We fit observation aircraft with our customers' own sensors and supply them to rescue and border services.
Their crews work from one vehicle, far from any runway, and we now need an aircraft of our own to build on.

1. Supply an electric fixed-wing reconnaissance drone with a stabilised camera, and a bench stand on which its propeller and camera can be run. We expect 60 sets a year.
2. It flies for 2 hours on a charge with the camera.
3. In place of the camera it carries up to 1.5 kg of our own equipment, which hangs from four M3 screws on a 72 × 97 mm pattern.
4. One person launches it by hand, without a catapult. Take-off mass with full payload is 8.5 kg at most.
5. The camera looks from the horizon ahead to straight down, and holds its picture level in banks of up to 40°. It must not touch the ground at launch or landing.
6. It lands in a meadow clearing 100 m across, ringed by 15 m trees, sinks at no more than 4.5 m/s, and is fit to fly again. Landing there on firm ground should be possible too.
7. It stands airspeeds up to 120 km/h. An emergency descent must work from that speed, and also with the main supply dead.
8. Taken apart, no piece is longer than 1.45 m or wider than 0.6 m, which is our vehicle's load bay. Hand tools must be enough.
9. People can handle it with the battery fitted and no risk that the motor starts.
10. It works outdoors in sun and light rain.
11. This is a middle-priced product: cost counts, but an aircraft that comes back undamaged counts more.

Processes and suppliers are open.

## Design

**What the throw and the two hours ask**

I plan 5.5 kg of aircraft plus 1.5 kg of payload. Plastic shells may well run over that, so I work all loads at 7.7 kg, or 75.5 N. With 0.45 m² of wing and a lift coefficient of 1.2, it stalls at √(2 × 75.5 / (1.225 × 0.45 × 1.2)) = 15 m/s. At 120 km/h the wing can therefore pull (33.3 / 15.1)² = 4.9 g. I design for 6 g.

Two hours is a question of span. At 70 km/h and 5.5 kg, with the camera aboard, a 3.02 m wing has about 0.5 N of induced drag, and a 2 m wing of the same area 1.1 N. The difference costs some 25 W at the battery. On 324 Wh, a cruise draw of 150 W gives 2.2 hours and 175 W gives 1.9, so the long wing wins.

**Motor in front, battery behind it**

A pusher propeller would clear the view ahead. But moving the 0.27 kg motor from the nose to the tail shifts the balance point aft by 0.27 × 1,075 / 7.7 = 38 mm, and it lies only 23 mm ahead of the neutral point. The 1.5 kg battery would have to move 195 mm forward, out past the nose. So the motor pulls from the front.

The 15-inch propeller's blades fold back for landing. At 8,550 rpm a 14 g blade with its centre 86 mm out pulls with 960 N, so it swings on the plain shank of a class 12.9 bolt. At full throttle the propeller takes an estimated 1.1 N m. That is within the motor's peak of 1.2 N m but above its rated 0.9 N m, so full throttle is for launch and short climbs. The estimated thrust of 50 N accelerates the aircraft at 6.5 m/s², which takes it from a 10 m/s throw to flying speed in about 0.8 s.

**A three-metre wing for a short load bay**

A panel with its winglet would be 1,488 mm long over its root pins, too long for the bay. The tips therefore pull off at x 1,237, which leaves 1,215 mm. The tailplane spans 764 mm, so its halves slide off as well.

At 6 g each panel lifts about 169 N more than its own weight, at 0.62 m, or 105 N m at the root. A 16 × 11 mm carbon tube through the fuselage takes this at about 340 MPa. A 12 × 8 mm tube would see 770 MPa, which I do not trust. The tube sits 195 mm deep in each panel, so its end bears with 540 N. Two 8 × 2 mm carbon caps, some 22 mm apart at the root, carry 300 MPa at most, with a 3 mm plywood web between them. Two aluminium bands and four M5 screws tie the panels together over the fuselage.

**Shells for sixty a year**

Hand-laid laminate would be lighter, but costs hours of work per shell. I thermoform polycarbonate: 1.0 mm for the fuselage and 0.8 mm for the wing. The fuselage splits on its centre plane and the wing along its chord, so every shell leaves its mould straight. Wing skins this thin wrinkle, so rigid foam is poured behind them through 14 ports per panel.

Frames and trays are laser-cut plywood. Ribs, hatches, tail surfaces and small mounts are printed in PA12 powder, which needs no tools and allows hollow forms. Ailerons are sawn spruce. The firewall is milled phenolic laminate, since it sits against the motor.

**Down into the clearing**

A glide of 1:15 over 15 m trees uses 225 m, more than the clearing offers. A parachute is the answer. With 3.5 m² and a drag coefficient of 2.2 it sinks at √(2 × 75.5 / (1.225 × 2.2 × 3.5)) = 4.0 m/s.

A canopy leaving from the back would have to pass the fin, so it leaves through the belly, and the aircraft comes down on its back with the camera uppermost. A servo turns the latch and a sprung plunger kicks the hatch open. Spring, hatch and bag at 6 g load the latch with about 36 N. With friction of 0.3 at 19 mm that needs 0.2 N m, against 0.42 N m rated on 5 V.

An opening at 120 km/h puts up to an estimated 1,200 N on one bridle leg. Each leg loops through two eyelets in 6 mm of plywood: 600 / (15 × 6) = 6.7 MPa of bearing.

On turf I allow 50 g, or 16 mm of give. The battery then pushes with 736 N, and two foam pads in its hatch crush at 0.15 × 2 × 20 × 128 = 768 N. On long open ground the aircraft can slide in on two belly skids and a tail keel instead.

**The camera goes indoors**

A fixed blister under the belly would touch first in every slide. A self-locking lead screw slide therefore draws camera and blister up by 54 mm. It pushes 90 N and holds 400 N. The full payload weighs 15 N, and 88 N at 6 g. In a landing on the back, with the slide drawn in, the payload's 736 N goes into two plywood plates, and bypasses the slide.

Two gimbal motors give ±45° of roll and 0 to 100° of pitch. In pitch, a 0.1 kg camera assembly that is 5 mm out of balance needs 0.03 N m at 6 g, against 0.04 rated. In roll, the 30 g pitch motor sits 23 mm off the axis and, with its link, asks about 0.008 N m in level flight. At 6 g that is 0.048 N m, above the rated 0.04 but within the peak of 0.055. There is no pan axis: the aircraft is flown to point the camera.

Our customer's equipment takes the camera pod's place on four M3 inserts, 72 × 97 mm apart.

**Servos at 120 km/h**

Air pressure is 680 Pa. With a hinge coefficient of 0.3, an aileron needs about 0.12 N m, the elevator 0.14 and the rudder 0.27. Their linkages give 0.41, 0.6 and 0.41 N m rated.

**Power, leads and rain**

The motor's current passes through a loop key in the left flank, 256 mm behind the propeller. It goes in last and comes out first. A capacitor reserve of about 100 J feeds autopilot and latch: 100 / (4 + 5) = 11 s without the battery. Wing leads and the two pitot hoses run through nylon ducts in the foam and part at plugs in the wing roots. The power board lies under a gutter.

**Building and servicing it**

Frames, battery tray and camera slide are joined into one skeleton, which is bonded into the left shell before the right one closes it. Tailplane, motor, avionics and gimbal follow. The avionics tray has 120 mm loops in its leads, so it comes down below the belly while still plugged in. One screw opens the battery hatch.

The stand is four 6 mm plywood panels with rubber-lined saddles. It leaves 92 mm under the propeller and 150 mm under the lowered camera. A hood of 25 mm welded mesh, open below, is lowered over the nose before the arming key goes in. It stands on the bench, and two spring hooks clip it over the top edge of the stand's front panel. Their barbs catch in two holes there, and are pulled back by hand to lift the hood off. Four cords with tensioners and two 300 mm bar clamps with a reach of 200 mm belong with the stand, but only the holes for the cords are in the model yet.

**Check against the brief**

None of the changes asked for below is in the model yet. The slide, the foam caps, the launch in calm air, the view of the horizon, the price and the cruise draw, which is still to be measured, hold up its release.

- Stand: met by calculation, once the cords and clamps come with it. Propeller and camera clear the bench, and the hood's mesh stays 120 mm off the turning blades. Friction under 7.5 kg alone would hold only about 0.4 × 74 = 30 N against 50 N of thrust. So for full throttle the two clamps press the scooped edge of one side onto the bench with 200 N each, which makes 0.4 × (74 + 400) = 190 N. The hood stands out 314 − 134 = 180 mm past that side. The clamps reach in 200 mm, so the whole hood stays on the bench and no hand gets in from below. The four cords run from the strap posts on the flanks back to holes in the stand's sides, and take 50 / (4 × 0.67) = 19 N each.
- 60 a year: met; only the formed shells and the foam need moulds or beds.
- Two hours: not shown, since the 150 W are an estimate. Cells of 4.7 Ah would give 305 / 150 = 2.0 hours and leave next to nothing for launch and climb. Those of 5 Ah leave 21.6 × 15 − 300 = 24 Wh. A climb to 100 m lifts 5.5 × 9.81 × 100 / 3600 = 1.5 Wh, or some 4 Wh at the battery, which leaves 20 Wh, or 6% of the pack. The reserve is gone if the cruise takes (324 − 4) / 2 = 160 W instead of 150, so the draw must be measured in flight before the pack is settled. A higher one asks for a larger pack.
- Payload and its screws: met. At 6 g its 88 N put 22 N on each of the four screws, and the slide holds 400 N.
- Mass: 7.0 kg planned, 7.7 kg worked, against 8.5. To be weighed.
- Hand launch: missed with a full payload in calm air, where it reaches the ground before flying speed; otherwise to be tested. At 15 m/s stall speed, a full payload wants a headwind of about 15 − 10 = 5 m/s, since the motor starts only after the throw. Is that enough for the buyer? To fly straight from the hand in calm air takes 0.45 × (15.1 / 10)² = 1.0 m² of wing, whose drag works against the two hours.
- Camera: straight down and 40° of bank are met, with 100° of pitch and 45° of roll. The horizon is only partly met: the turning propeller crosses the picture down to about 16° below the lens axis, and the front skid stands in it from about 2° above. Is that enough for the buyer? In a glide, with the motor stopped and its blades folded back, the view is clear up to the skid. Under power the lens would have to hang at least 100 mm lower, but the carrier doesn't pass through the belly hatch.
- Camera off the ground: met on even ground; drawn in, it lies 9 mm above the skids' soles.
- Sink rate: met, 4.0 m/s. Hitting the clearing in wind is to be tested.
- Fit to fly again on meadow: to be tested. 250 N on the fin gives its skins an estimated 52 MPa, against a yield of about 60.
- Firm ground in the clearing: missed. Fin, hatch and winglets can be damaged, and the belly slide needs more room. Foam caps on all three must give the 16 mm that turf gives; their thickness and drag must be worked out. The hatch's cap has to sit behind the folded blades, which pass close over the roof as the propeller parks.
- 120 km/h: at 6 g the spar's carbon sees 340 MPa at most, against some 570 for even a woven laminate in compression; flutter and the parachute release are to be tested. The propeller's pitch gives only 104 km/h at 8,550 rpm, so such speeds come in descents.
- Dead supply: met by calculation, for 11 s. The radio is dead too, so the autopilot releases the parachute by itself, once the battery's voltage has been gone for 1 s at an airspeed of over 10 m/s. On the ground it therefore stays shut when the battery is unplugged. So is the camera slide: a full payload that is still lowered then loads it with 736 N at touchdown, against the 400 N that it holds, and can be damaged: fit to fly again is missed there. So the slide must hold more than 736 N, and so must the carrier and the wing frames, whose plywood is bent with 25 MPa at 25 g and would see 50 MPa at 50 g. All three will weigh more.
- Load bay: met; the longest piece is the fuselage, 1,306 mm, and the widest the hood, 628 × 596 mm. Hand tools are enough: two hexagon keys undo the four M5 and four M2.5 screws of wing, tips and tailplane.
- Safe handling: met with the key out. For the throw it is in, so the autopilot locks the motor until a forward push of over 2 g has lasted 0.1 s and been over for half a second, at an airspeed of over 8 m/s. A throw to 10 m/s along 1.5 m pushes with 10² / (2 × 1.5) = 33 m/s², or 3.4 g, for 0.3 s. That a stumble doesn't pass for a throw is to be tested. On the stand the ground station lifts the lock. At 10 m/s the wing carries only (10 / 15.1)² = 44% of the full weight, so half a second without thrust costs 0.56 × 9.81 × 0.5² / 2 = 0.7 m of height and leaves it sinking at 0.56 × 9.81 × 0.5 = 2.7 m/s. By flying speed, 0.8 s later, it has lost at least 0.7 + 2.7 × 0.8 = 2.9 m, more than the height of the hand. So a full payload must not be thrown without its headwind.
- Sun and rain: to be tested.
- Price: not costed; parts and working hours must be added up before release.

Also open are the weight of polycarbonate, which the scales must settle, and about 0.25° of play in the elevator's plug-in shafts, which the flutter test must include.

design.py (build123d, millimetres) builds the pieces and their assembly, and ends with product, the parts list, where each made piece names the folder of its shop programs. Its other words: bodies: what moves as one, the first standing still; joins: how the copies of a body hold; joints: a tree, each at 0 in the pose drawn; stops: copies that meet at the end of a range; loops: pins that close a linkage; followers: pushed along until they touch; springs: their two ends; cables: drawn only; order: each copy with the way it comes from, and how far; show: about six seconds of the product at work; yearly: how many are made in a year; spec: the ratings, loads, sizes and flows of such a product; drives: what moves each axis; tools: tool points with their payload; balances: it walks, flies, swims or balances. Part 1 of 5:

FILE: design.py
import functools
import math

from build123d import *

# Aircraft coordinates: x to the left wing, y aft from the spinner's tip, z up from the thrust line.
# It balances at y 457, 23 ahead of its neutral point, and trims from its stall at 50 km/h to 120 km/h within 6 degrees of elevator.

AXIS_Z = 282                        # thrust line above the floor
PLY = 3                             # frames, spar webs and trays
BOND = 0.15                         # glue line
SEAM = 0.09                         # half the glue line between two shells
SKIRT = 6                           # a shell's form runs on past its rim by this much
PRINT_WALL = 0.9
HATCH_GAP = 0.4
LEAD_IN = 0.3
TAPE = 0.25                         # seam tape and edge guards

HULL_WALL = 1.0
# y, half width, top, belly, height of the widest line, shoulder's share of the width, squareness
HULL = [(43, 19, 19, -19, 0, 0.8, 0), (70, 33, 30, -33, -1, 0.8, 0.3), (118, 47, 46, -51, -4, 0.8, 0.8), (200, 58, 59, -68, -8, 0.78, 1),
        (317, 62, 67, -77, -12, 0.78, 1), (450, 62, 69, -80, -12, 0.79, 1), (600, 58, 66, -80, -12, 0.81, 1), (750, 50, 59, -72, -8, 0.84, 1),
        (900, 41, 50, -55, -2, 0.87, 1), (1020, 30, 43, -36, 5, 0.9, 0.9), (1100, 23, 37, -17, 10, 0.9, 0.8), (1172, 14, 31, 3, 17, 0.9, 0.6)]
DORSAL = [(560, 61, 10), (640, 68, 14), (710, 77, 17), (785, 90, 17), (861, 109, 15), (919, 131, 12), (985, 162, 8)]    # y, top, half width
DORSAL_FOOT = 36
FIN_ROOT, FIN_TIP = (20, 746, 419, 23), (282, 1160, 146, 12)      # z, leading edge, chord, thickness
FIN_EDGE, FIN_CAP_Z = 1.1, 270
SPINE, SPINE_Y = (2, 120, 10), 1232 # the carbon strip in the fin's cap, and its middle
FIREWALL_Y = 45
FRAME_Y = {"nose": 107, "battery": 320, "wing": 523, "latch": 579, "tail": 866}     # front faces
FRAME_T = {**dict.fromkeys(FRAME_Y, PLY), "wing": 2 * PLY, "latch": 2 * PLY}        # these two carry the camera lift and the bridle
FRAME_RIM, WING_FRAME_HOLES = 11, [(34, -4, 28), (27, -55, 18)]                     # x, z and size
TAB, TAB_PLAY, DECK_TAB_X = 14, 0.1, 32
OPENING_R = 7
BATTERY_OPENING = [(118, 37), (317, 53), (317, 85), (118, 85)]
CAMERA_OPENING = [(338, -50), (338, -100), (508, -100), (508, -50)]
CHUTE_OPENING = [(592, -42), (588, -100), (858, -100), (858, -26)]
AIR_INLET = [(62, -25), (62, -60), (94, -60), (94, -39)]
AIR_OUTLET = [(897, -44), (897, -75), (950, -75), (950, -36)]
BRIDLE_SLOT = [(302, -73), (302, -95), (318, -95), (318, -73)]                      # also the drain
ACCESS = {"servo": ((874, 910), (-6, 38)), "lever": ((1103, 1147), (16, 30))}       # y and z of two covers in the left flank
ACCESS_R = {"servo": (12, 20), "lever": (4, 4)}                                     # front and rear corners: the servo's flank carries the tail
ACCESS_SCREW_IN, TONGUE = 5, 4
ARMING_AT, ARMING_MOUTH_X = (283, -37), 57                                          # y, z and x of the arming socket, under the battery tray
XT90, XT90_CUP, XT90_PITCH, SEAT_WALL = (22, 11, 22), (5.5, 8), 11, 2               # an XT90 is 30 long with its solder cups
ROOF_HOLE, ROOF_HOLE_D = (8, 451), 4
SEAM_LAP, DORSAL_STEP_Y = 11, 690   # of the strips behind the fuselage's seam, on each half
SKIDS, SKID_Z, SKID_W = {"front": (225, 336), "rear": (511, 586)}, -87, 8
TAIL_SHOE = [(953, -37), (1038, -26), (1100, -12)]                                  # y, z of the edge of the wear shoe under the tail
TAIL_KEEL, TAIL_KEEL_Z, TAIL_KEEL_T = (1005, 1055, 1088, 1096), -78, (4, 2.5)       # y of its root and foot; thickness at root and foot
LONGERON_Z, LONGERON_T, LONGERON_LAP = -16, 6, 4
LONGERON_W = {0: 7, 2: 12, 7: 11}                                                   # its width at so many tenths of the way to the tail frame
LONGERON_END_Y, LONGERON_END_W = 960, 3
POSTS = [(203, 29), (692, 39)]      # y, z of the strap posts
POST_D, POST_NECK, POST_OUT, POST_THREAD = 9, 4.5, 12, 11
POST_PAD_D, POST_PAD_T = 20, 3
HATCH_SCREW_Y, HATCH_SEAT_Z = 304, 60
HATCH_RIBS, HATCH_LIP, HATCH_LIP_Y = [(180, 52), (250, 59)], 4, (128, 300)          # in the battery hatch
CRUSH_Y, CRUSH_X, CRUSH_T, CRUSH_GAP = (156, 284), 10, 20, 2                        # two foam pads between that hatch and the battery
CLEAT_REACH, CLEAT_HOLE, CLEAT_PITCH, CLEAT_WIDTH, CLEAT_THICK = 34, 27, 16, 26, 8
CLEAT_TAB = (12, 5)

WING_ROOT, WING_SEAM = (50, 368, 196), (1237, 398, 118)           # x, leading edge, chord
WING_THICK, WING_CAMBER, WING_EDGE = 0.13, 0.025, 0.85            # no more camber, so that the skins part on a plane
WING_Z, DIHEDRAL, INCIDENCE = 45, 0.9, 2
SKIN = 0.8
SKIN_FROM, SKIN_TO = 57, 1236.6
SPAR_Y, SPAR_FROM, SPAR_TO = 424, 61, 1225
CAP_W, CAP_T = 8, 2
BOX_TO, BOX_Y, BOX_WAIST = 256, (418.5, 450), (105, 205)          # the root rib's spar box
CORE_KEYS, CORE_KEY_D, NOSE_LAP = (900, 1050), 5, 8
FILL_X, FILL_CHORD, FILL_D = range(90, 1200, 183), (0.12, 0.6), 5    # foam ports in the lower skin, ahead of the spar and behind it
DUCT_D, DUCT_WALL, DUCT_FROM = {"hose": 6, "coax": 3, "servo": 5}, 0.3, 69           # tubes for the leads, from front to rear
GUARD_X, GUARD_DEPTH = (490, 560), 18
ROOT_RIB_FROM, ROOT_RIB_TO, END_RIB_FROM = 48.4, 73, 1209
ROOT_POCKETS = [(404, 417), (451, 460), (501, 507), (517, 545)]   # y
JOINER_Y, JOINER_Z, JOINER_D, JOINER_LENGTH = 438, 52, 16, 500
SLEEVE_PLUG_T = 5
SLEEVE_D, SLEEVE_FROM, SLEEVE_LENGTH, CENTRE_SLEEVE = 18, 53, 200, 96
WING_PINS = [(385, 49), (512, 46.5)]                              # y, z
WING_PIN_FROM, WING_PIN_LENGTH, PIN_BUSH = 22, 50, (6, 4.05, 6)   # the pins are home in their bushes before the plug meets its socket
PLUG_AT, PLUG_PITCH = (473, 49), 6.5                              # y, z
PLUG, SOCKET, PLUG_FLOAT = (20, 8), (24, 11), 0.3
SADDLE_X, SADDLE_LOW = 34, 24
BAND_Y, BAND_W, BAND_T = (395, 493), 20, 1
BAND_SCREW_X, BAND_END, BAND_KNEE, BAND_FOOT_Z, BAND_TOP_Z, BAND_ANGLE = 62, 68, 46, 63, 69.3, 40
BAND_BOSS_D = 12
PITOT_X, PITOT_TIP_Y, PITOT_LENGTH, PITOT_D = 545, 320, 119, 4
PITOT_GUIDE_D, PITOT_GUIDE_LENGTH, PITOT_NIPPLE = 5, 43, 5
PITOT_FLATS_Y, PITOT_FLATS = (430.5, 433), 3.2
PITOT_BAY, PITOT_BAY_Y, PITOT_BOX_WALL = (36, 19), 439, 1.5
PITOT_SCREWS, PITOT_BOSS_Z = [(PITOT_X + x, 434.5) for x in (-12, 12)], -4
HOSE_D, HOSE_PITCH, HOSE_Y = 2, 2.4, 445
TIP_BEND_X, TIP_BEND_R, TIP_CANT = 1480, 13, 82
WINGLET_LENGTH, WINGLET_LE, WINGLET_CHORD, WINGLET_THICK = 126, 477, 52, 0.09
TIP_ROD_AT, TIP_PIN_AT, COAX_AT = (438, 3), (477, 2.3), (457, 3)  # y, z
TIP_ROD_D, TIP_ROD_IN, TIP_ROD_OUT = 8, 80, 230                   # in the panel and in the tip
TIP_PIN_D, TIP_PIN_LENGTH, TIP_SCREW_X = 5, 44, 1219
TIP_WEBS, TIP_WEB_T, TIP_WEB_SHORT = (421, 438, 451, 464, 477, 492), 0.9, 12         # y; each ends so far behind the winglet's nose
TIP_VENTS = {411: 5, 428: 5, 446: 4, 457: 7, 469: 4, 486: 4}      # y and size of the holes by which powder leaves
PATCH_X, PATCH_Y, PATCH, PATCH_T = 1430, 457, 30, 3
TIP_STUD, TIP_STUD_D = (1463, 467), 5

# Control surfaces. Hinge coordinates: x along the hinge, y aft, z away from the linkage
AILERON_FROM, AILERON_TO, AILERON_CHORD, AILERON_ARM_X, AILERON_HINGE_Z = 620, 1205, 32, 720, 3.6
AILERON_SECTION = [(1.9, 3.1), (32, -2.8), (32, -4.4), (2.6, -6.5), (1.9, -2)]
AILERON_HINGES, AILERON_THROW, AILERON_END_GAP = (-60, 190, 440), (-12, 20), 1.5
SHROUD = 0.3                        # the skins end this far behind the hinge line
HINGE_GAP, HINGE_D, HINGE_SHANK, HINGE_DROOP = 1.9, 2.5, 12, 10
SUB_SPAR_W = 11
RUDDER_FOOT, RUDDER_SWEEP, RUDDER_ARM_AT, RUDDER_HINGE_X = (1076, 88), 41, 110, 2.5
RUDDER_LOW_Z, RUDDER_GAP, RUDDER_HINGES, RUDDER_THROW = 80, 2.5, (-100, -25, 85), 25
RUDDER_RELIEF = 2.5                 # degrees by which its top edge falls away from the fin's cap
RUDDER_FOOT_GAP = 1                 # left under its front corner at full throw
SERVO_Y, SERVO_Z, ARM, ARM_HUB = -36, -2.3, 15, 6.6
WING_SERVO = (10.3, 36, 23.5)       # thickness, length, depth along the shaft
WING_SERVO_LUGS, WING_SERVO_SPAN, SERVO_NECK = (-33, 13), 53.7, 5
BAY_X, BAY_Y = (-31, 7), (-74, -18)
COVER_LAP, COVER_T, COVER_SEAT_Z = 8, 1.2, -6.3
HORN_PEGS, HORN_PEG_D, HORN_PEG_HOLE, HORN_PEG_H, HORN_T = (9, 17), 2.5, 3, 3.4, 1.6
CLEVIS_LENGTH, CLEVIS_SEAT, PIVOT_D, CLEVIS_PIN_D = 16, 10, 1.6, 1.57
CONNECTOR, CONNECTOR_X, SERVO_LEAD = (22, 8, 3), -43, (-46, -1.3)                    # a servo's plug in its socket; y, z of its lead
MINI_SERVO = (12, 23, 24)           # thickness, length, depth along the shaft
MINI_SERVO_LUGS, MINI_LUG_Z, MOUNT_BACK = (-20.5, 7.5), -12, 11

# Tailplane
STAB_ROOT, STAB_TIP = (28, 1013, 144), (382, 1065, 84)            # x, leading edge, chord
STAB_Z, STAB_THICK, STAB_EDGE = 8, 0.1, 0.5
ELEVATOR_Y, ELEVATOR_FROM, ELEVATOR_HINGES, ELEVATOR_THROW, ELEVATOR_NOSE = 1122, 22, (110, 320), 20, 2.6
TAIL_ROD_Y, TAIL_ROD_D, TAIL_ROD_LENGTH, TAIL_SCREW_X = 1070, 8, 220, 90
TAIL_PIN_Y, TAIL_PIN_D, TAIL_PIN_LENGTH = 1036, 3, 110
SHAFT_D, SHAFT_LENGTH, CRANK, LEVER, LEVER_W = 3, 90, 14, 17, 10
SHAFT_SEAT, FIN_FOOT_Y = 3.03, 1063                                                 # reamed holes for the shafts; the fin's bulkhead
ANTENNA_Y, ANTENNA_D, ANTENNA_LENGTH = 1000, 8, 84

# Propeller
PROP_Y, PROP_ANGLE, PIVOT_R = 27, 45, 24
YOKE_W, YOKE_T, YOKE_END, ROOT_W, ROOT_R, BLADE_PIVOT_D = 14, 10, 4.5, 8, 5, 3.1
BOLT_LENGTH, BOLT_PLAIN = 20, 13
SPINNER_LENGTH, SPINNER_R, SPINNER_TIP_R, SPINNER_ARC, SPINNER_CB = 41, 18, 3.4, 150, 3
BLADE = [(33, 9, 0.6), (45, 17, 0.3), (70, 27, 0.15), (100, 30, 0.11), (135, 25, 0.1), (170, 15, 0.1), (190, 6, 0.12)]      # radius, chord, thickness share
BLADE_PITCH, FOLD_FORWARD, FOLD_BACK, FOLDS = 203, 20, 68, (2, 19)
MOTOR_D, MOTOR_LENGTH, MOTOR_SHAFT, MOTOR_PCD, SHAFT_FLAT = 42, 55, 5, 25, 2.1      # 42 mm outrunner: four M3 on 25
MAGNET, MAGNET_R, PARKING_SENSOR = (4, 2), 16, (8, 4, 6)                            # they park the propeller level

# Equipment
BATTERY, BATTERY_Y, BATTERY_TRAY_Z, PAD_T = (74, 146, 58), 140, -28, 3
STRAP_Y, STRAP_W = (171, 258), 16
STOP_LEG, STOP_WALL, STOP_H, STOP_FOOT, STOP_PEG, BATTERY_PLAY = 10, 4, 16, 16, 8, 0.5
LEAD_HOLES = [(44.5, 224), (44.5, 238), (-45, 274)]                                 # in the battery tray: plus, minus, signal
ESC, ESC_Y, ESC_HOLES = (34, 66, 12), 214, 54
BOARD, BOARD_HOLES, BOARD_Z, BOARD_T, SPACER = (92, 70), (84, 62), 13, 1.6, 8
BATTERY_PADS, ESC_PADS = [(7, 27), (-7, 27)], [(40.5, 18), (40.5, 4)]               # on the board: plus, minus
RAIL_X, RAIL_PLUG_Y = {12: -34, 6: -10, 5: 14}, -17                                 # on the board: each converter and its plug, by volts
AVIONICS_Z, AVIONICS_W = 12, 64
AUTOPILOT, AUTOPILOT_Y = (46, 74, 16), 663
RADIO, RADIO_Y, RADIO_HOLES = (46, 66, 16), 745, 54
RECEIVER, RECEIVER_Y, RECEIVER_HOLES = (40, 38, 10), 808, 28
AIRSPEED, AIRSPEED_AT = (14, 16, 9), (23, 617)
CHUTE, CHUTE_Y, CHUTE_Z = (60, 194, 63), 736, -57
RESERVE, RESERVE_Y = (44, 28, 18), 341
LATCH_Z, LATCH_REACH, LATCH_W, LATCH_T, KEEPER_Y = -66, 19, 10, 4.5, 607
HATCH_HINGE, HATCH_LUG_W, HATCH_OPEN = (854, -64), 16, 50
KEEPER_RAMP, GUIDE_X, GUIDE_Y, GUIDE_Z, GUIDE_PLAY = (4, 2), 23, (595, 604), (-67, -58), 0.3
KICK_Y, KICK_D, KICK_STROKE, KICK_FLOOR_Z, KICK_PIN_Z = 630, 9.2, 20, -74, -33
KICK_SPRING = {"wire": 0.7, "outer": 7, "active_coils": 30, "free_length": 88, "fitted_length": 38}       # 14 N shut, 8 N at the end of its stroke
EYES = {"battery": (26, -52), "latch": (33, -48)}                                   # x, z of the eyelets that the bridle's legs are looped through
EYELET_BORE, EYELET_D, EYELET_FLANGE, EYELET_LIP = 12, 15, 21, 3
LANYARD_EYE, LANYARD_EYE_D, CROWN_LOOP = (843, -52), 5, (838, -30)                  # y, z on the hatch and on the bag
BRIDLE_NOTCH = (593, -52)                                                           # y, z where its front leg enters the hatch
MOTOR_LEADS_AT = (19, -32)

# Camera gimbal, drawn in as for launch and landing
GIMBAL_Y, GIMBAL_Z, ROLL, PITCH, LIFT = 404, -36, 45, 100, 54
CAMERA, LENS_D, LENS_FRONT, CAMERA_HOLES = (26, 36, 26), 20, 27, 16
HOLDER_IN, HOLDER_T, HOLDER_W = 15.3, 2, 22
GIMBAL_MOTOR_D, GIMBAL_MOTOR_T, ROTOR_HOLES, STATOR_HOLES, CABLE_BORE = 28, 12, 12, 16, 5
LINK_T, LINK_H, LINK_BACK, LINK_FRONT, LINK_IDLE, LINK_R = 3, 20, 31, 13, 19, 3.5
POST_T, BASE_Z, BASE_T, ROLL_LEAD_Z, ROLL_STOP_Z = 5, 42, 3, 9, 19
PITCH_STOP_Y, PIN_SEAT = 14, 2.97   # a 3 m6 dowel is pressed into this reamed hole
ISOLATORS, ISOLATOR, ISOLATOR_HOLE = [(x, y) for y in (-20, 54) for x in (-22, 22)], 10, 6      # 4 N/mm under 0.19 kg: 23 Hz, against 90 to 140 Hz
BASE_W, BASE_Y, ISOLATOR_LIP, SNUB_GAP = 58, (-28, 66), 1.5, 2.5
CONTROLLER, CONTROLLER_Y, CONTROLLER_HOLES = (36, 36, 6), 12, 28
DOME_W, DOME_H, DOME_FRONT, DOME_STRAIGHT, DOME_REAR, DOME_RIM_Z, DOME_T = 43, 54, 42, 30, 44, -26, 1.0
POD_WALL, POD_PLAY, POD_EARS, EAR_D, EAR_BOSS = 1.2, 1.5, [(x, y) for y in (-33, 64) for x in (-36, 36)], 10, 4
CARRIER_HALF, CARRIER_RIB, CARRIER_BACK, CARRIER_SEAT = 30.5, 3.5, 8, 4
RIB_LEVEL, CARRIER_FLANGE_T, CARRIER_FLANGE_W, CARRIER_FLANGE_HALF, EAR_NECK = 40, 3, 8, 14, 5
SLIDE_W, SLIDE_Z, SLIDE_END, SLIDE_DEPTH, SLIDE_SPARE = 28, (-54, 42), 3, 24, 1    # the carrier meets its rests this far short of the slide's end
RAIL_W, RAIL_H, CARRIAGE_W, CARRIAGE_H, CARRIAGE_T = 12, 8, 27, 35, 13              # 12 mm miniature profile rail
SLIDE_HOLES, CARRIAGE_HOLES = [(x, z) for z in (-44, 30) for x in (-10, 10)], [(x, z) for z in (13, 28) for x in (-10, 10)]
REST_W, SLIDE_MOTOR, SLIDE_THREAD = 16, 12, 8
DECK_Z, CAMERA_CLEAT_Z, COLLAR_Z, COLLAR_T = -35, -69, -48, 1
COLLAR_FLARE, POD_TAPER, TAPER_H = 1, 0.6, 3                                        # with the play they catch a pod that is 3 off centre

# Cradle
CRADLE_FRONT, CRADLE_REAR, CRADLE_HALF, CRADLE_H, PANEL, CRADLE_GAP = 195, 885, 137, 284, 6, 5
SCOOP_LENGTH, SCOOP_DEPTH, ARCH_LENGTH, ARCH_HEIGHT, ARCH_SLOPE = 396, 80, 380, 52, 38
EAR_RISE, PAD_W = {"front": 6, "rear": 18}, 5
BRACKET_LEG, BRACKET_H, BRACKET_T, BRACKET_IN = 52, 44, 4, 5
BRACKET_COLUMNS, BRACKET_ROWS = (15, 42), (13, 35)
CORD_HOLES, CORD_HOLE_D = [(300, 250), (790, 250)], 8               # y, z in both sides, for the cords from the strap posts
HOOD_HALF, HOOD_TOP, HOOD_DEPTH, HOOD_WIRE = 314, 596, 301, 3       # its mesh stays 120 off the turning blades
HOOD_SLOT, HOOD_STEP = (66, 350), (138, 272)                        # half width and top of its openings for the fuselage and the cradle
HOOK_PITCH, HOOK_Z, HOOK_HOLE, HOOK_BARB = 146, 283, 4, 1.5         # its hooks catch in two square holes in the cradle's front


# ================================================================ places
def at(origin, z=(0, 0, 1), x=None):
    """A place whose z points the given way."""
    return Location(Plane(origin, x_dir=x or ((0, 1, 0) if abs(Vector(z).normalized().X) > 0.5 else (1, 0, 0)), z_dir=z))


def other(place):
    """The same place on the other side of x = 0."""
    p = Plane(place)
    return at((-p.origin.X, p.origin.Y, p.origin.Z), (-p.z_dir.X, p.z_dir.Y, p.z_dir.Z), (p.x_dir.X, -p.x_dir.Y, -p.x_dir.Z))


def pair(*places):
    return [p for place in places for p in (place, other(place))]


def point(place, x=0, y=0, z=0):
    return (place * Pos(x, y, z)).position


def tapered(root, tip, s):
    """The row at s on straight lines through two rows."""
    return [a + (b - a) * (s - root[0]) / (tip[0] - root[0]) for a, b in zip(root[1:], tip[1:])]


def smooth(rows, s):
    """The row at s, on curves that pass through the rows and never overshoot them."""
    def rate(i):
        return [(b - a) / (rows[i + 1][0] - rows[i][0]) for a, b in zip(rows[i], rows[i + 1])]

    def slope(i):
        if i in (0, len(rows) - 1):
            return rate(max(i - 1, 0))
        return [2 * p * q / (p + q) if p * q > 0 else 0 for p, q in zip(rate(i - 1), rate(i))]
    k = max(0, min(sum(r[0] <= s for r in rows) - 1, len(rows) - 2))
    h = rows[k + 1][0] - rows[k][0]
    t = (s - rows[k][0]) / h
    return [(1 + 2 * t) * (1 - t) ** 2 * a + t * (1 - t) ** 2 * h * p + t * t * (3 - 2 * t) * b + t * t * (t - 1) * h * q
            for a, b, p, q in zip(rows[k], rows[k + 1], slope(k), slope(k + 1))]


def ends(pitch):
    return (-pitch / 2, pitch / 2)


def sin(degrees):
    return math.sin(math.radians(degrees))


def cos(degrees):
    return math.cos(math.radians(degrees))


X, Y, Z = Vector(1, 0, 0), Vector(0, 1, 0), Vector(0, 0, 1)
ON_FLOOR = (Align.CENTER, Align.CENTER, Align.MIN)
CUT, KEEP = Mode.SUBTRACT, Mode.INTERSECT

WING = Pos(0, SPAR_Y, WING_Z) * Rot(0, -DIHEDRAL, 0) * Rot(-INCIDENCE, 0, 0) * Pos(0, -SPAR_Y, 0)
IN_WING = WING.inverse()
EDGE_SWEEP = math.degrees(math.atan((sum(WING_SEAM[1:]) - sum(WING_ROOT[1:])) / (WING_SEAM[0] - WING_ROOT[0])))
AILERON = Pos(AILERON_ARM_X, sum(tapered(WING_ROOT, WING_SEAM, AILERON_ARM_X)) - AILERON_CHORD, AILERON_HINGE_Z) * Rot(0, 0, EDGE_SWEEP)
AILERON_SPAN = (AILERON_FROM - AILERON_ARM_X, AILERON_TO - AILERON_ARM_X)
RUDDER_LINE = Vector(0, sin(RUDDER_SWEEP), cos(RUDDER_SWEEP))
RUDDER = at(Vector(RUDDER_HINGE_X, *RUDDER_FOOT) + RUDDER_LINE * RUDDER_ARM_AT, X, -RUDDER_LINE)
SERVO = at((0, SERVO_Y, SERVO_Z), X, -Z)
ROD_Z = SERVO_Z - ARM
LUG_X = -SERVO_NECK - WING_SERVO[2] / 2
HORN_SLOPE = math.degrees(math.atan2(AILERON_SECTION[2][1] - AILERON_SECTION[3][1], AILERON_SECTION[2][0] - AILERON_SECTION[3][0]))
HORN_SEAT = Pos(0, *AILERON_SECTION[3]) * Rot(HORN_SLOPE, 0, 0) * Pos(0, -AILERON_SECTION[3][0], 0)
PROP = at((0, PROP_Y, 0), -Y, (cos(PROP_ANGLE), 0, sin(PROP_ANGLE)))
MOTOR_Y = FIREWALL_Y + PLY
GIMBAL = Pos(0, GIMBAL_Y, GIMBAL_Z)
PITCH_FACE = HOLDER_IN + HOLDER_T
LINK_IN = PITCH_FACE + GIMBAL_MOTOR_T
POST_Y = LINK_BACK + LINK_T + GIMBAL_MOTOR_T
CARRIER_Z = GIMBAL_Z + BASE_Z + BASE_T + ISOLATOR
CARRIAGE_Y, CARRIAGE_TOP = FRAME_Y["wing"] - SLIDE_DEPTH, SLIDE_Z[1] - SLIDE_END - SLIDE_SPARE
BACK = {name: y + FRAME_T[name] for name, y in FRAME_Y.items()}
LATCH_SERVO = at((0, BACK["latch"] + MOUNT_BACK, LATCH_Z), -Z, -Y)
ELEVATOR_SERVO = at((0, BACK["tail"] + MOUNT_BACK, STAB_Z + LEVER - ARM), X, -Y)
PUSHROD_LENGTH = ELEVATOR_Y - BACK["tail"] - MOUNT_BACK - 2 * CLEVIS_SEAT
BATTERY_Z = BATTERY_TRAY_Z + PLY + PAD_T
BATTERY_SOCKET = Pos(0, BATTERY_Y - 6, BATTERY_Z + 22) * Rot(90, 0, 0)              # on the pack's front, out of the way of a landing
ARMING = at((ARMING_MOUTH_X, *ARMING_AT), X)
EAR_Z = CARRIER_Z - EAR_BOSS
EAR_SPOTS = [(x, GIMBAL_Y + y) for x, y in POD_EARS]
TRAY_TOP = AVIONICS_Z + PLY
POWER_BOARD = at((0, FRAME_Y["battery"] - SPACER, BOARD_Z), -Y)
# frame, facing aft (1) or forward (-1), height of the seat, seat up (1) or down (-1)
CLEATS = [("battery", 1, CAMERA_CLEAT_Z, -1), ("wing", -1, CAMERA_CLEAT_Z, -1), ("latch", 1, TRAY_TOP, -1), ("tail", -1, TRAY_TOP, -1)]
CLEAT_PLACES = [at((0, BACK[name] if way > 0 else FRAME_Y[name], z), Z * up, X * way * up) for name, way, z, up in CLEATS]
CLEAT_SEATS = [place * Pos(x, CLEAT_HOLE, 0) for place in CLEAT_PLACES for x in (-CLEAT_PITCH / 2, CLEAT_PITCH / 2)]
STOP_PLACES = [Pos(sx * (BATTERY[0] / 2 + BATTERY_PLAY), BATTERY_Y + (1 + sy) * BATTERY[1] / 2 + sy * BATTERY_PLAY, BATTERY_TRAY_Z + PLY) * Rot(0, 0, 90 * k)
               for k, (sx, sy) in enumerate([(-1, -1), (1, -1), (1, 1), (-1, 1)])]


# ================================================================ outer forms
def block(x, y, z, place=Location()):
    """A box between pairs of limits."""
    return place * Solid.make_box(max(x) - min(x), max(y) - min(y), max(z) - min(z), Plane((min(x), min(y), min(z))))


def rod(d, start, way, length, place=Location()):
    return place * Solid.make_cylinder(d / 2, length, Plane(start, z_dir=way))


def socket(d, start, way, length, lead=0.5):
    """A hole with a lead-in at its mouth."""
    return rod(d, start, way, length).fuse(Solid.make_cone(d / 2 + lead, d / 2, lead, Plane(start, z_dir=way)))


def curve(poles):
    return Edge.make_bspline([Vector(p) for p in poles], [0] * 3 + list(range(len(poles) - 2)) + [len(poles) - 3] * 3, 3)


def through(points):
    return Edge.make_spline([Vector(p) for p in points], parameters=list(range(len(points))))


def closed(edge, *corners):
    return Wire([edge, *Wire.make_polygon([edge @ 1, *corners, edge @ 0], close=False).edges()])


def hull_poles(y, inset):
    """Control points (x, z) of the left half of the fuselage's section: flat back, shoulder, flank and round belly."""
    _, w, top, belly, mid, s, k = smooth(HULL, y)
    a, b = smooth(HULL, y - 1), smooth(HULL, y + 1)
    w, top, belly = (v - way * inset * math.hypot(1, (b[i] - a[i]) / 2) for v, way, i in ((w, 1, 1), (top, 1, 2), (belly, -1, 3)))
    square = [(0.15, 0.992), (0.45, 0.975), (s - 0.13, 0.955), (s, 0.93), (s + 0.035, 0.8), (0.97, 0.35), (1.03, -0.15), (0.86, -0.65), (0.42, -0.98),
              (0.12, -0.994)]
    ring = [(r * sin(t), r * cos(t)) for r, t in ((1, 8), (1.01, 22), (1.01, 36), (1.01, 50), (1.01, 62), (1.02, 80), (1.04, 105), (1.04, 135),
                                                  (1.03, 160), (1, 173))]
    unit = [(p[0] + k * (q[0] - p[0]), p[1] + k * (q[1] - p[1])) for p, q in zip(ring, square)]
    skirt = SKIRT + inset
    return [(-skirt, top + 0.05 * skirt), *((u * w, mid + v * (top - mid if v > 0 else mid - belly)) for u, v in unit),
            (-skirt, belly - 0.05 * skirt)]


@functools.cache
def hull(inset=0.0):
    """The left half of the fuselage, running on past the centre plane; an inset one is open at the nose."""
    first, last = HULL[0][0] - 3 * (inset > 0), HULL[-1][0] - inset
    stations = [first + (last - first) * (i / 27) ** 1.35 for i in range(28)]
    return Solid.make_loft([closed(curve([(x, y, z) for x, z in hull_poles(y, inset)])) for y in stations])


def hull_point(y, z, inset=0.0):
    edge = curve([(x, y, h) for x, h in hull_poles(y, inset)])
    low, high = 0.0, 1.0
    for _ in range(24):
        middle = (low + high) / 2
        low, high = (middle, high) if edge.position_at(middle).Z > z else (low, middle)
    return edge.position_at(low)


def hull_height(y, x, way, inset):
    """z of the fuselage's back (way 1) or belly (-1)."""
    edge = curve(hull_poles(y, inset))
    return smooth([(p.X, p.Y) for p in edge.positions([0.5 - way * (0.42 - k / 200) for k in range(36)])], x)[1]


def hull_place(y, z):
    """A place on the left flank, its z square to the skin."""
    return at(hull_point(y, z), (hull_point(y + 2, z) - hull_point(y - 2, z)).cross(hull_point(y, z + 2) - hull_point(y, z - 2)))


def hull_section(y, inset):
    """The whole section at y, lying flat: X across, Y up."""
    with BuildSketch() as section:
        add(Face(closed(curve(hull_poles(y, inset)[::-1]))))
        split(bisect_by=Plane.YZ)
        mirror(about=Plane.YZ)
    return section.sketch


def foil(chord, thick, camber, edge, way, inset=0.0, reach=1.0, blunt=0.0):
    """Points of a four-digit aerofoil from its nose aft: way 1 above, -1 below."""
    def surface(u):
        x = u * u
        half = 5 * thick * (0.2969 * u - 0.126 * x - 0.3516 * x ** 2 + 0.2843 * x ** 3 - 0.1036 * x ** 4)
        arch = camber * (5 * x - 6.25 * x * x if x < 0.4 else (0.2 + 0.8 * x - x * x) / 0.36)
        return Vector(x * chord, arch * chord + way * (half * chord + edge * x))
    first = math.sqrt(blunt / chord)
    steps = [first + (math.sqrt(reach) - first) * i / 12 for i in range(1, 13)]
    points = [surface(u) + (surface(u + 1e-4) - surface(u - 1e-4)).normalized().cross(Z * way) * inset for u in steps]
    return [(inset + 0.7 * blunt, 0), *((p.X, p.Y) for p in points)]


def foil_wire(place, chord, thick, camber, edge, inset=0.0):
    """A closed aerofoil in the YZ plane of place; an inset one ends where 0.6 of room is left."""
    reach = 1 - max(2 * inset + 0.6 - 2 * edge, 0) / (2.4 * thick * chord) - max(inset, 0) / chord
    blunt = max(2 * inset - 1.1 * thick ** 2 * chord, 0)
    upper, lower = (through([(0, a, b) for a, b in foil(chord, thick, camber, edge, way, inset, reach, blunt)]) for way in (1, -1))
    return place * Wire([upper, Edge.make_line(upper @ 1, lower @ 1), lower])


def half_foil_wire(place, chord, thick, camber, edge, way, inset, blunt=0.0):
    """One side of an aerofoil with a drafted skirt past the chord plane."""
    points = foil(chord, thick, camber, edge, way, inset, 1 - 0.7 * inset / chord, blunt)
    depth = -way * (SKIRT - 1 + 4 * inset)
    return place * closed(through([(0, a, b) for a, b in points]), (0, points[-1][0] + 0.5, depth), (0, points[0][0] - 0.5, depth))


def fin_station(z):
    le, chord, thick = tapered(FIN_ROOT, FIN_TIP, z)
    return at((0, le, z), X, -Z), chord, thick / chord, 0, FIN_EDGE


@functools.cache
def fin(inset=0.0):
    return Solid.make_loft([foil_wire(*fin_station(z), inset) for z in (FIN_ROOT[0], FIN_TIP[0])], True)


@functools.cache
def body(inset=0.0):
    """The left half of fuselage, fin and dorsal fillet."""
    blade = [half_foil_wire(*fin_station(z + 2 * inset), 1, 1.15 * inset if z == FIN_ROOT[0] else inset, inset) for z in (FIN_ROOT[0], FIN_TIP[0])]
    ridge = []
    for i in range(9):
        y, top, w = smooth(DORSAL, DORSAL[0][0] + 3 * inset + i * (DORSAL[-1][0] - DORSAL[0][0] - 6 * inset) / 8)
        top, foot, depth = top - 1.1 * inset, DORSAL_FOOT - 2 * inset, SKIRT - 2 + 6 * inset
        flank = [(0.25 * w - 0.7 * inset, 0), (0.45 * w - inset, 0.22), (0.8 * w - inset, 0.65), (1.2 * w - inset, 1)]
        ridge.append(closed(curve([(-depth, y, top + 0.4), (0, y, top + 0.1), *((x, y, top - f * (top - foot)) for x, f in flank)]),
                            (-depth, y, foot)))
    return hull(inset).fuse(Solid.make_loft(blade, True)).fuse(Solid.make_loft(ridge))


def wing_station(x):
    le, chord = tapered(WING_ROOT, WING_SEAM, x)
    return Pos(x, le, 0), chord, WING_THICK, WING_CAMBER, WING_EDGE


def wing(start, end, inset=0.0):
    return Solid.make_loft([foil_wire(*wing_station(x), inset) for x in (start, end)], True)


def wing_half(start, end, way, inset=0.0):
    return Solid.make_loft([half_foil_wire(*wing_station(x), way, inset) for x in (start, end)], True)


def wing_height(x, y, way, inset=0.0):
    """z of the wing's upper or lower surface."""
    place, *shape = wing_station(x)
    return smooth(foil(*shape, way, inset)[1:], y - place.position.Y)[1]


def cap_line(x, way):
    """z of a spar cap's outer face."""
    ends = [(s, way * min(way * wing_height(s, SPAR_Y + d, way, SKIN + 0.1) for d in (-CAP_W / 2, CAP_W / 2))) for s in (SPAR_FROM, SPAR_TO)]
    return tapered(*ends, x)[0]


def cap_place(way):
    start, end = (Vector(x, SPAR_Y, cap_line(x, way) - way * CAP_T / 2) for x in (SPAR_FROM, SPAR_TO))
    return at((start + end) / 2, (end - start).cross(Y), end - start)


def spar_room():
    half = (SPAR_TO - SPAR_FROM) / 2 + BOND
    caps = [block((-half, half), (-CAP_W / 2 - BOND, CAP_W / 2 + BOND), (-way * (CAP_T / 2 + BOND), way * 5), cap_place(way)) for way in (1, -1)]
    return [block((SPAR_FROM - 0.1, SPAR_TO + 0.1), (SPAR_Y - PLY / 2 - BOND, SPAR_Y + PLY / 2 + BOND), (-20, 20)), *caps]


def stab(start, end, inset=0.0):
    rows = [(x, *tapered(STAB_ROOT, STAB_TIP, x)) for x in (start, end)]
    return Solid.make_loft([foil_wire(Pos(x, le, STAB_Z), chord, STAB_THICK, 0, STAB_EDGE, inset) for x, le, chord in rows], True)


def tip_form(inset=0.0):
    """The wing's tip section: a straight run, a bend and the winglet."""
    def bend(turn, up=0.0):
        place, chord, thick, camber, edge = wing_station(TIP_BEND_X)
        share, rise = turn / TIP_CANT, up / WINGLET_LENGTH
        place = place * Pos(0, 0, TIP_BEND_R) * Rot(0, -turn, 0) * Pos(up, 3 * share + rise * (WINGLET_LE - place.position.Y - 3), -TIP_BEND_R)
        chord = (chord - share) * (1 - rise) + WINGLET_CHORD * rise
        return foil_wire(place, chord, thick + share * (WINGLET_THICK - thick), camber * (1 - share / 2), edge * (1 - 0.4 * share), inset)
    run = Solid.make_loft([foil_wire(*wing_station(WING_SEAM[0] + 3 * inset), inset), bend(0)], True)
    knee = Solid.make_loft([bend(TIP_CANT * i / 4) for i in range(5)])
    return run.fuse(knee, Solid.make_loft([bend(TIP_CANT), bend(TIP_CANT, WINGLET_LENGTH - 8 * inset)], True))


def dome(inset=0.0):
    """The camera blister, hanging from its rim's plane."""
    w = DOME_W - inset
    with BuildPart() as form:
        with BuildSketch():
            with BuildLine():
                front = EllipticalCenterArc((0, 0), w, DOME_FRONT - inset, start_angle=-90, arc_size=90)
                rear = EllipticalCenterArc((0, DOME_STRAIGHT), w, DOME_REAR - inset, start_angle=0, arc_size=90)
                Line(front @ 1, rear @ 0)
                Line(rear @ 1, front @ 0)
            make_face()
        revolve(axis=Axis.Y)
    return Rot(0, -90, 0) * form.part.transform_geometry(Matrix([[(DOME_H - inset) / w, 0, 0, 0], [0, 1, 0, 0], [0, 0, 1, 0], [0, 0, 0, 1]]))


def opening(corners, grow=0.0):
    """An opening in the fuselage seen from the side, lying flat: X aft, Y up."""
    with BuildSketch() as outline:
        Polygon(*corners, align=None)
        fillet(outline.vertices(), OPENING_R)
        if grow:
            offset(amount=grow)
    return outline.sketch


def across(sketch, start=0, end=80):
    """A side view drawn out along x."""
    return [Solid.extrude(Plane.YZ.offset(start) * face, X * (end - start)) for face in sketch.faces()]


# ================================================================ fuselage
def fuselage_openings():
    return [opening(corners) for corners in (BATTERY_OPENING, CAMERA_OPENING, CHUTE_OPENING, AIR_INLET, AIR_OUTLET, BRIDLE_SLOT)]


def access_opening(name, grow=0.0):
    (front, rear), (low, high) = ACCESS[name]
    with BuildSketch() as outline:
        Polygon((front, low), (rear, low), (rear, high), (front, high), align=None)
        fillet(outline.vertices().group_by(Axis.X)[0], ACCESS_R[name][0])
        fillet(outline.vertices().group_by(Axis.X)[-1], ACCESS_R[name][1])
        if grow:
            offset(amount=grow)
    return outline.sketch


def rudder_edge(z, behind):
    """y of a line that runs beside the rudder's hinge."""
    return RUDDER_FOOT[0] + (z - RUDDER_FOOT[1]) * sin(RUDDER_SWEEP) / cos(RUDDER_SWEEP) + behind / cos(RUDDER_SWEEP)


def fuselage_holes(side):
    """What the small cutter takes out of a half shell, lying flat: X aft, Y up."""
    with BuildSketch() as holes:
        top = FIN_TIP[0]
        Polygon((rudder_edge(RUDDER_LOW_Z, -HINGE_GAP), RUDDER_LOW_Z), (1205, RUDDER_LOW_Z), (rudder_edge(top, 18), top),
                (rudder_edge(top, -HINGE_GAP), top), align=None)
        fillet(holes.vertices(), 1.6)
        rounds = [((JOINER_Y, JOINER_Z), SLEEVE_D + 0.4), ((TAIL_ROD_Y, STAB_Z), TAIL_ROD_D + 0.6), ((TAIL_PIN_Y, STAB_Z), TAIL_PIN_D + 1),
                  ((ELEVATOR_Y, STAB_Z), SHAFT_D + 2), *((spot, 4.8) for spot in WING_PINS), *((spot, 5.5) for spot in POSTS)]
        for spot, d in rounds:
            with Locations(spot):
                Circle(d / 2)
        with Locations(PLUG_AT):
            RectangleRounded(PLUG[0] + 2, PLUG[1] + 2, 2)
        with Locations((ELEVATOR_Y + CRANK * (1 + cos(ELEVATOR_THROW)) / 2, STAB_Z)):
            SlotCenterToCenter(2 * CRANK * sin(ELEVATOR_THROW), SHAFT_D + 2, rotation=90)
        if side > 0:
            add([access_opening(name) for name in ACCESS])
            with Locations(ARMING_AT):
                RectangleRounded(XT90[0] + 1, XT90[1] + 1, 1.6)
        else:
            middle = point(RUDDER, -sum(BAY_X) / 2, sum(BAY_Y) / 2)
            with Locations((middle.Y, middle.Z)):
                RectangleRounded(BAY_Y[1] - BAY_Y[0], BAY_X[1] - BAY_X[0], 2, rotation=-RUDDER_SWEEP)
    return holes.sketch


@functools.cache
def fuselage_shell():
    with BuildPart() as shell:
        add(body())
        add(body(HULL_WALL), mode=CUT)
        add(block((SEAM, 100), (0, 1400), (-100, FIN_CAP_Z)), mode=KEEP)
        add(block((-250, 250), (0, 200), (-30, 30), RUDDER) & block((0, 30), (1000, 1400), (RUDDER_LOW_Z + 2, 300)), mode=CUT)
        for outline in fuselage_openings():
            add(across(outline), mode=CUT)
    return shell.part


def fuselage_half(side):
    with BuildPart() as half:
        add(fuselage_shell())
        add(across(fuselage_holes(side)), mode=CUT)
        if side > 0:
            add(rod(ROOF_HOLE_D, (*ROOF_HOLE, JOINER_Z), Z, 30), mode=CUT)
        else:
            mirror(about=Plane.YZ, mode=Mode.REPLACE)
    return half.part


def make_left_fuselage_half():
    return fuselage_half(1)


def make_right_fuselage_half():
    return fuselage_half(-1)


def seam_strip(form, *corners):
    """Bonded into the left half, it aligns the right one and laps their seam; corners: what it covers, seen from the side."""
    with BuildPart() as strip:
        with BuildSketch(Plane.YZ):
            Polygon(*corners, align=None)
        extrude(amount=SEAM_LAP)
        add(form(HULL_WALL + BOND), mode=KEEP)
        add(form(HULL_WALL + BOND + PRINT_WALL), mode=CUT)
        mirror(about=Plane.YZ)
    return strip.part


def hull_strip(front, rear, low, high):
    return seam_strip(hull, (front, low), (rear, low), (rear, high), (front, high))


def make_nose_strip():
    return hull_strip(MOTOR_Y + 14, FRAME_Y["nose"] - 1, 10, 80)


def make_roof_strip():
    return hull_strip(BACK["battery"] + 1, FRAME_Y["wing"] - 1, 40, 80)


def make_rear_roof_strip():
    return hull_strip(BACK["wing"] + 1, FRAME_Y["latch"] - 1, 40, 80)


def make_belly_strip():
    return hull_strip(BACK["nose"] + 1, BRIDLE_SLOT[0][0] - 1, -90, -30)


def make_tail_strip():
    return seam_strip(hull, (AIR_OUTLET[-1][0] + 1, -60), (HULL[-1][0] - 8, -60), (HULL[-1][0] - 8, 7), (AIR_OUTLET[-1][0] + 1, -38))


def make_dorsal_strip():
    """Full width while the fillet is low; from its step on it lies in the ridge alone."""
    front, (rear, top, _), low = BACK["latch"] + 1, DORSAL[-2], DORSAL[0][1] - 6
    ridge = [(y, z - 9) for y, z, _ in (smooth(DORSAL, DORSAL_STEP_Y), *DORSAL[2:-1])]
    return seam_strip(body, (front, low), (DORSAL_STEP_Y, low), *ridge, (rear, top + 20), (front, top + 20))


def make_fin_strip():
    (front, low, _), top = DORSAL[-2], FIN_CAP_Z - 5
    nose = tapered(FIN_ROOT, FIN_TIP, top)[0]
    return seam_strip(body, (front + 1, low - 9), (nose + 15, top), (nose - 30, top), (front + 1, low + 20))


def skid(name):
    """A keel on a foot that laps the seam, ramped at both ends."""
    front, rear = SKIDS[name]
    with BuildPart() as shoe:
        add(hull(-BOND - PRINT_WALL) & block((0, SEAM_LAP), (front, rear), (-100, -50)))
        add(block((-1, 20), (BRIDLE_SLOT[0][0] - 1, BRIDLE_SLOT[-1][0] + 1), (-100, -50)), mode=CUT)
        with BuildSketch(Plane.YZ):
            (a, za), (b, zb) = ((y, smooth(HULL, y)[3]) for y in (front + 1, rear - 1))
            Polygon((a, za), (a + 3 * (za - SKID_Z), SKID_Z), (b - (zb - SKID_Z), SKID_Z), (b, zb), (b, zb + 9), (a, za + 9), align=None)
        extrude(amount=SKID_W / 2)
        add(hull(-BOND), mode=CUT)
        mirror(about=Plane.YZ)
    return shoe.part


# They take a belly landing to the battery, wing and latch frames, and keep the drawn-in blister off the ground
def make_front_skid():
    return skid("front")


def make_rear_skid():
    return skid("rear")


# A wear shoe with a keel under the tail block. From 1 degree nose-up it meets the ground first; the parachute hatch stays 7 or more above the ground
def make_tail_skid():
    (front, _), (rear, _), (root_front, foot_front, foot_rear, root_rear) = TAIL_SHOE[0], TAIL_SHOE[-1], TAIL_KEEL
    top = smooth(HULL, root_rear)[3] + 2
    with BuildPart() as keel:
        with BuildSketch(Plane.YZ):
            Polygon((root_front, smooth(HULL, root_front)[3]), (foot_front, TAIL_KEEL_Z), (foot_rear, TAIL_KEEL_Z), (root_rear, top), (root_front, top),
                    align=None)
        extrude(amount=TAIL_KEEL_T[0])
        with BuildSketch(Plane.XZ.offset(-front)):
            Polygon((0, TAIL_KEEL_Z), (TAIL_KEEL_T[1] / 2, TAIL_KEEL_Z), (TAIL_KEEL_T[0] / 2, top), (0, top), align=None)
        extrude(amount=front - rear, mode=KEEP)
    with BuildPart() as shoe:
        with BuildSketch(Plane.YZ):
            Polygon((front, TAIL_KEEL_Z), (rear, TAIL_KEEL_Z), *TAIL_SHOE[::-1], align=None)
        extrude(amount=50)
        add(hull(-BOND - PRINT_WALL), mode=KEEP)
        add(keel.part)
        add(hull(-BOND), mode=CUT)
        mirror(about=Plane.YZ)
    return shoe.part


# Motor mount
def make_firewall():
    """Its rim tapers with the nose, so the motor's pull wedges it tighter."""
    with BuildPart() as firewall:
        add(at((0, MOTOR_Y, 0), -Y).inverse() * hull(HULL_WALL + 0.1) & block((0, 40), (-40, 40), (0, PLY)))
        mirror(about=Plane.YZ)
        with BuildSketch():
            Circle(4.5)
            with PolarLocations(MOTOR_PCD / 2, 4, 45):
                Circle(1.7)
            with PolarLocations(MOTOR_PCD / 2 - 0.5, 4):            # cooling air
                SlotOverall(8, 5, rotation=90)
        extrude(amount=PLY, mode=CUT)
    return firewall.part


def frame(name, windows, slots=(), holes=(), rim=FRAME_RIM, layers=1):
    """A fuselage frame. windows: (low z, high z) of the hollow inside its rim; slots: (x, z, width, height); holes: (x, z, d)."""
    y = min(FRAME_Y[name], BACK[name], key=lambda s: smooth(HULL, s)[1])
    with BuildSketch() as hollow:
        for low, high in windows:
            with Locations((0, (low + high) / 2)):
                Rectangle(200, high - low)
        add(hull_section(y, rim), mode=KEEP)
        fillet([v for v in hollow.vertices() if abs(v.X) > 1], 4)
    tabs = [(0, z - up * CLEAT_THICK / 2, *CLEAT_TAB) for on, _, z, up in CLEATS if on == name]
    with BuildPart() as ring:
        with BuildSketch():
            add(hull_section(y, HULL_WALL + BOND))
            add(hollow.sketch, mode=CUT)
            for x, z, w, h in [*slots, *tabs]:
                with Locations((x, z)):
                    Rectangle(w + 2 * TAB_PLAY, h + 2 * TAB_PLAY, mode=CUT)
            for x, z, d in holes:
                with Locations((x, z)):
                    Circle(d / 2, mode=CUT)
        extrude(amount=FRAME_T[name] / layers)
    return ring.part


def flank_x(y, z, thickness):
    """How far out a level plate reaches inside the skin."""
    return min(hull_point(y, h, HULL_WALL + BOND).X for h in (z, z + thickness))


def longeron_lap(name):
    return flank_x(FRAME_Y[name], LONGERON_Z, LONGERON_T) - LONGERON_LAP


def longeron_notches(name):
    return [(s * (longeron_lap(name) + 5), LONGERON_Z + LONGERON_T / 2, 10, LONGERON_T) for s in (-1, 1)]


SADDLE_TAB_Z = SADDLE_LOW + 7
CENTRE_SLOTS = [slot for s in (-1, 1) for slot in ((s * DECK_TAB_X, DECK_Z + PLY / 2, TAB, PLY), (s * (SADDLE_X + PLY / 2), SADDLE_TAB_Z, PLY, TAB))]
BOARD_SPOTS = [(sx * BOARD_HOLES[0] / 2, sz * BOARD_HOLES[1] / 2) for sx in (-1, 1) for sz in (-1, 1)]


def eye_holes(name):
    x, z = EYES[name]
    return [(s * x, z, EYELET_D + 0.2) for s in (-1, 1)]

# Frames, from nose to tail
def make_nose_frame():
    return frame("nose", [(-21, 60)], [(0, BATTERY_TRAY_Z + PLY / 2, TAB, PLY)], [(*MOTOR_LEADS_AT, 9), (-MOTOR_LEADS_AT[0], MOTOR_LEADS_AT[1], 5)])


def make_battery_frame():
    air_holes = [(s * 26, 53, 14) for s in (-1, 1)]
    tray_slots = [(x, BATTERY_TRAY_Z + PLY / 2, TAB, PLY) for x in (-TAB, TAB)]
    return frame("battery", [(-10, 18)], [*CENTRE_SLOTS, *tray_slots, (0, HATCH_SEAT_Z - 7, *CLEAT_TAB)],
                 [*air_holes, *eye_holes("battery"), *((x, BOARD_Z + z, 3.4) for x, z in BOARD_SPOTS)])


def make_wing_frame():
    """Two alike, bonded face to face: the camera lift's screws bend them with 25 MPa under 25 g of the full payload."""
    return frame("wing", [(42, 80)], [*CENTRE_SLOTS, *longeron_notches("wing")],
                 [*((x, z, 3.4) for x, z in SLIDE_HOLES), *((s * x, z, d) for x, z, d in WING_FRAME_HOLES for s in (-1, 1))], layers=2)


def make_latch_frame():
    return frame("latch", [(-30, 9), (33, 80)], [*longeron_notches("latch"), (0, sum(GUIDE_Z) / 2, *CLEAT_TAB)], eye_holes("latch"))


def make_tail_frame():
    return frame("tail", [(-40, -19), (31, 80)], longeron_notches("tail"), rim=8)


# Doubles the battery frame round the bridle's front eyelets
def make_anchor_doubler():
    with BuildPart() as doubler:
        with BuildSketch():
            add(hull_section(FRAME_Y["battery"] - PLY, HULL_WALL + BOND))
            with Locations((0, DECK_Z - 1)):
                Rectangle(200, 200, align=(Align.CENTER, Align.MIN), mode=CUT)
            for x, z, d in eye_holes("battery"):
                with Locations((x, z)):
                    Circle(d / 2, mode=CUT)
        extrude(amount=PLY)
    return doubler.part


# Four alike, each bonded in 6 mm of plywood; the bridle's webbing turns over the rounded flange
def make_bridle_eyelet():
    with BuildPart() as eyelet:
        with BuildSketch(Plane.XZ) as half:
            bore, shank, flange = EYELET_BORE / 2, EYELET_D / 2, EYELET_FLANGE / 2
            Polygon((bore, -2 * PLY), (shank, -2 * PLY), (shank, 0), (flange, 0), (flange, EYELET_LIP), (bore, EYELET_LIP), align=None)
            fillet(half.vertices().sort_by_distance((bore, EYELET_LIP))[0], EYELET_LIP)
            fillet(half.vertices().sort_by_distance((flange, EYELET_LIP))[0], 1)
            fillet(half.vertices().sort_by_distance((bore, -2 * PLY))[0], 1)
        revolve()
    return eyelet.part


# One each side. Its notches space the three rear frames, it stiffens the rim of the parachute bay,
# and its tapered end carries a landing on the fin past the servo's opening and the air outlet
def make_longeron():
    front, rear = FRAME_Y["wing"] - 5, BACK["tail"] + 4
    flank = [(flank_x(y, LONGERON_Z, LONGERON_T), y) for y in (front + (rear - front) * k / 10 for k in range(11))]
    end = [(flank_x(y, LONGERON_Z, LONGERON_T), y) for y in ((rear + LONGERON_END_Y) / 2, LONGERON_END_Y)]
    with BuildPart() as rail:
        with BuildSketch():
            add(Face(closed(through(flank + end), (end[-1][0] - LONGERON_END_W, LONGERON_END_Y), (AVIONICS_W / 2 + 1.5, rear),
                            *((flank[k][0] - w, flank[k][1]) for k, w in reversed(LONGERON_W.items())))))
            for name in ("wing", "latch", "tail"):
                with Locations((longeron_lap(name), FRAME_Y[name] + FRAME_T[name] / 2)):
                    Rectangle(20, FRAME_T[name] + 2 * TAB_PLAY, align=(Align.MAX, Align.CENTER), mode=CUT)
        extrude(amount=LONGERON_T)
    return rail.part


BAY_LENGTH, BAY_MIDDLE = FRAME_Y["wing"] - BACK["battery"], (FRAME_Y["wing"] + BACK["battery"]) / 2


# One each side between the battery and wing frames
def make_saddle_plate():
    """Carries the wing's sleeve, pins and socket; X aft, Y up. The drawn-in carrier's ears lie against its two rests,
    so that in a landing on the back the payload bears on them and not on the lift."""
    stations = [FRAME_Y["wing"] - BAY_LENGTH * k / 4 for k in range(5)]
    with BuildPart() as plate:
        with BuildSketch():
            add(Face(closed(through([(y, hull_height(y, SADDLE_X + PLY, 1, HULL_WALL + BOND)) for y in stations]), (BACK["battery"], SADDLE_LOW),
                            (FRAME_Y["wing"], SADDLE_LOW))))
            with Locations(*((y, CARRIER_Z + PLY) for _, y in EAR_SPOTS[::2])):
                Rectangle(REST_W, TAB, align=(Align.CENTER, Align.MIN))
            with Locations((BAY_MIDDLE, SADDLE_TAB_Z)):
                Rectangle(BAY_LENGTH + 2 * PLY, TAB)
            for spot, d in [((JOINER_Y, JOINER_Z), SLEEVE_D + 0.2), *((spot, PIN_BUSH[0] + 0.3) for spot in WING_PINS)]:
                with Locations(spot):
                    Circle(d / 2, mode=CUT)
            with Locations(PLUG_AT):
                Rectangle(SOCKET[0] + 0.2, SOCKET[1] + 0.2, mode=CUT)
        extrude(amount=PLY)
    return plate.part


def deck_half(front, rear, z):
    """The left half of a level plate between two frames."""
    stations = [front + (rear - front) * k / 8 for k in range(9)]
    return Face(closed(through([(flank_x(y, z, PLY), y) for y in stations]), (0, rear), (0, front)))


# Bonded to both frames and both flanks; the camera's pod travels through it
def make_payload_deck():
    front, rear, half = GIMBAL_Y - DOME_FRONT - 3, GIMBAL_Y + DOME_STRAIGHT + DOME_REAR + 3, DOME_W + 3
    with BuildPart() as deck:
        with BuildSketch():
            add(deck_half(BACK["battery"], FRAME_Y["wing"], DECK_Z))
            with Locations((DECK_TAB_X, BAY_MIDDLE)):
                Rectangle(TAB, BAY_LENGTH + 2 * PLY)
            mirror(about=Plane.YZ)
            for width, end in ((half, rear), (CARRIER_HALF + 1.5, CARRIAGE_Y + 2), (SLIDE_W / 2 + 2, BACK["wing"] + 10)):
                with Locations((0, front)):
                    RectangleRounded(2 * width, end - front, 6 if width == half else 2, align=(Align.CENTER, Align.MIN), mode=CUT)
        extrude(amount=PLY)
    return deck.part


# Four alike
def make_cleat():
    """Bonded to a frame by its back and tab; a tray or hatch is screwed to its seat."""
    with BuildPart() as cleat:
        with BuildSketch(Plane.YZ):
            Polygon((0, 0), (0, -14), (3, -14), (12, -CLEAT_THICK), (CLEAT_REACH, -CLEAT_THICK), (CLEAT_REACH, 0), align=None)
        extrude(amount=CLEAT_WIDTH / 2, both=True)
        fillet(cleat.edges().filter_by(Axis.Z).group_by(Axis.Y)[-1], 4)
        with Locations((0, -PLY / 2, -CLEAT_THICK / 2)):
            Box(CLEAT_TAB[0], PLY, CLEAT_TAB[1])
        with Locations((0, CLEAT_HOLE)), GridLocations(CLEAT_PITCH, 0, 2, 1):
            Hole(2)
        with Locations((0, 16.5)):
            Box(CLEAT_WIDTH - 8, 9, 40, mode=CUT)
    return cleat.part


def tray_holes(seats):
    return [(seat.position.X, seat.position.Y) for seat in seats]


def controller_window():
    """The motor controller goes through it crosswise, and is then turned under its screws."""
    with BuildSketch() as window:
        with Locations((0, ESC_Y)):
            RectangleRounded(ESC[1] + 3, ESC[0] + 3, 3)
    return window.sketch


# Bonded to both frames and both flanks. The battery's straps pass through it, and the motor controller hangs below
def make_battery_tray():
    front, rear = BACK["nose"], FRAME_Y["battery"]
    with BuildPart() as tray:
        with BuildSketch():
            add(deck_half(front, rear, BATTERY_TRAY_Z))
            with Locations((TAB, rear)):
                Rectangle(TAB, 2 * PLY)
            with Locations(*((BATTERY[0] / 2 + 0.75, y) for y in STRAP_Y)):
                SlotCenterToCenter(STRAP_W, 2.5, rotation=90, mode=CUT)
            mirror(about=Plane.YZ)
            with Locations((0, front)):
                Rectangle(TAB, 2 * PLY)
            with Locations(*LEAD_HOLES):
                Circle(4.5, mode=CUT)
            with Locations((0, front + 19), (0, rear - 17)):
                RectangleRounded(44, 20, 6, mode=CUT)
            with Locations(*((p.X, p.Y) for p in (point(place, STOP_FOOT / 2, STOP_FOOT / 2) for place in STOP_PLACES))):
                Rectangle(STOP_PEG + 2 * TAB_PLAY, STOP_PEG + 2 * TAB_PLAY, mode=CUT)
            with Locations((0, ESC_Y)), GridLocations(0, ESC_HOLES, 1, 2):
                Circle(1.7, mode=CUT)
            add(controller_window(), mode=CUT)
        extrude(amount=PLY)
    return tray.part
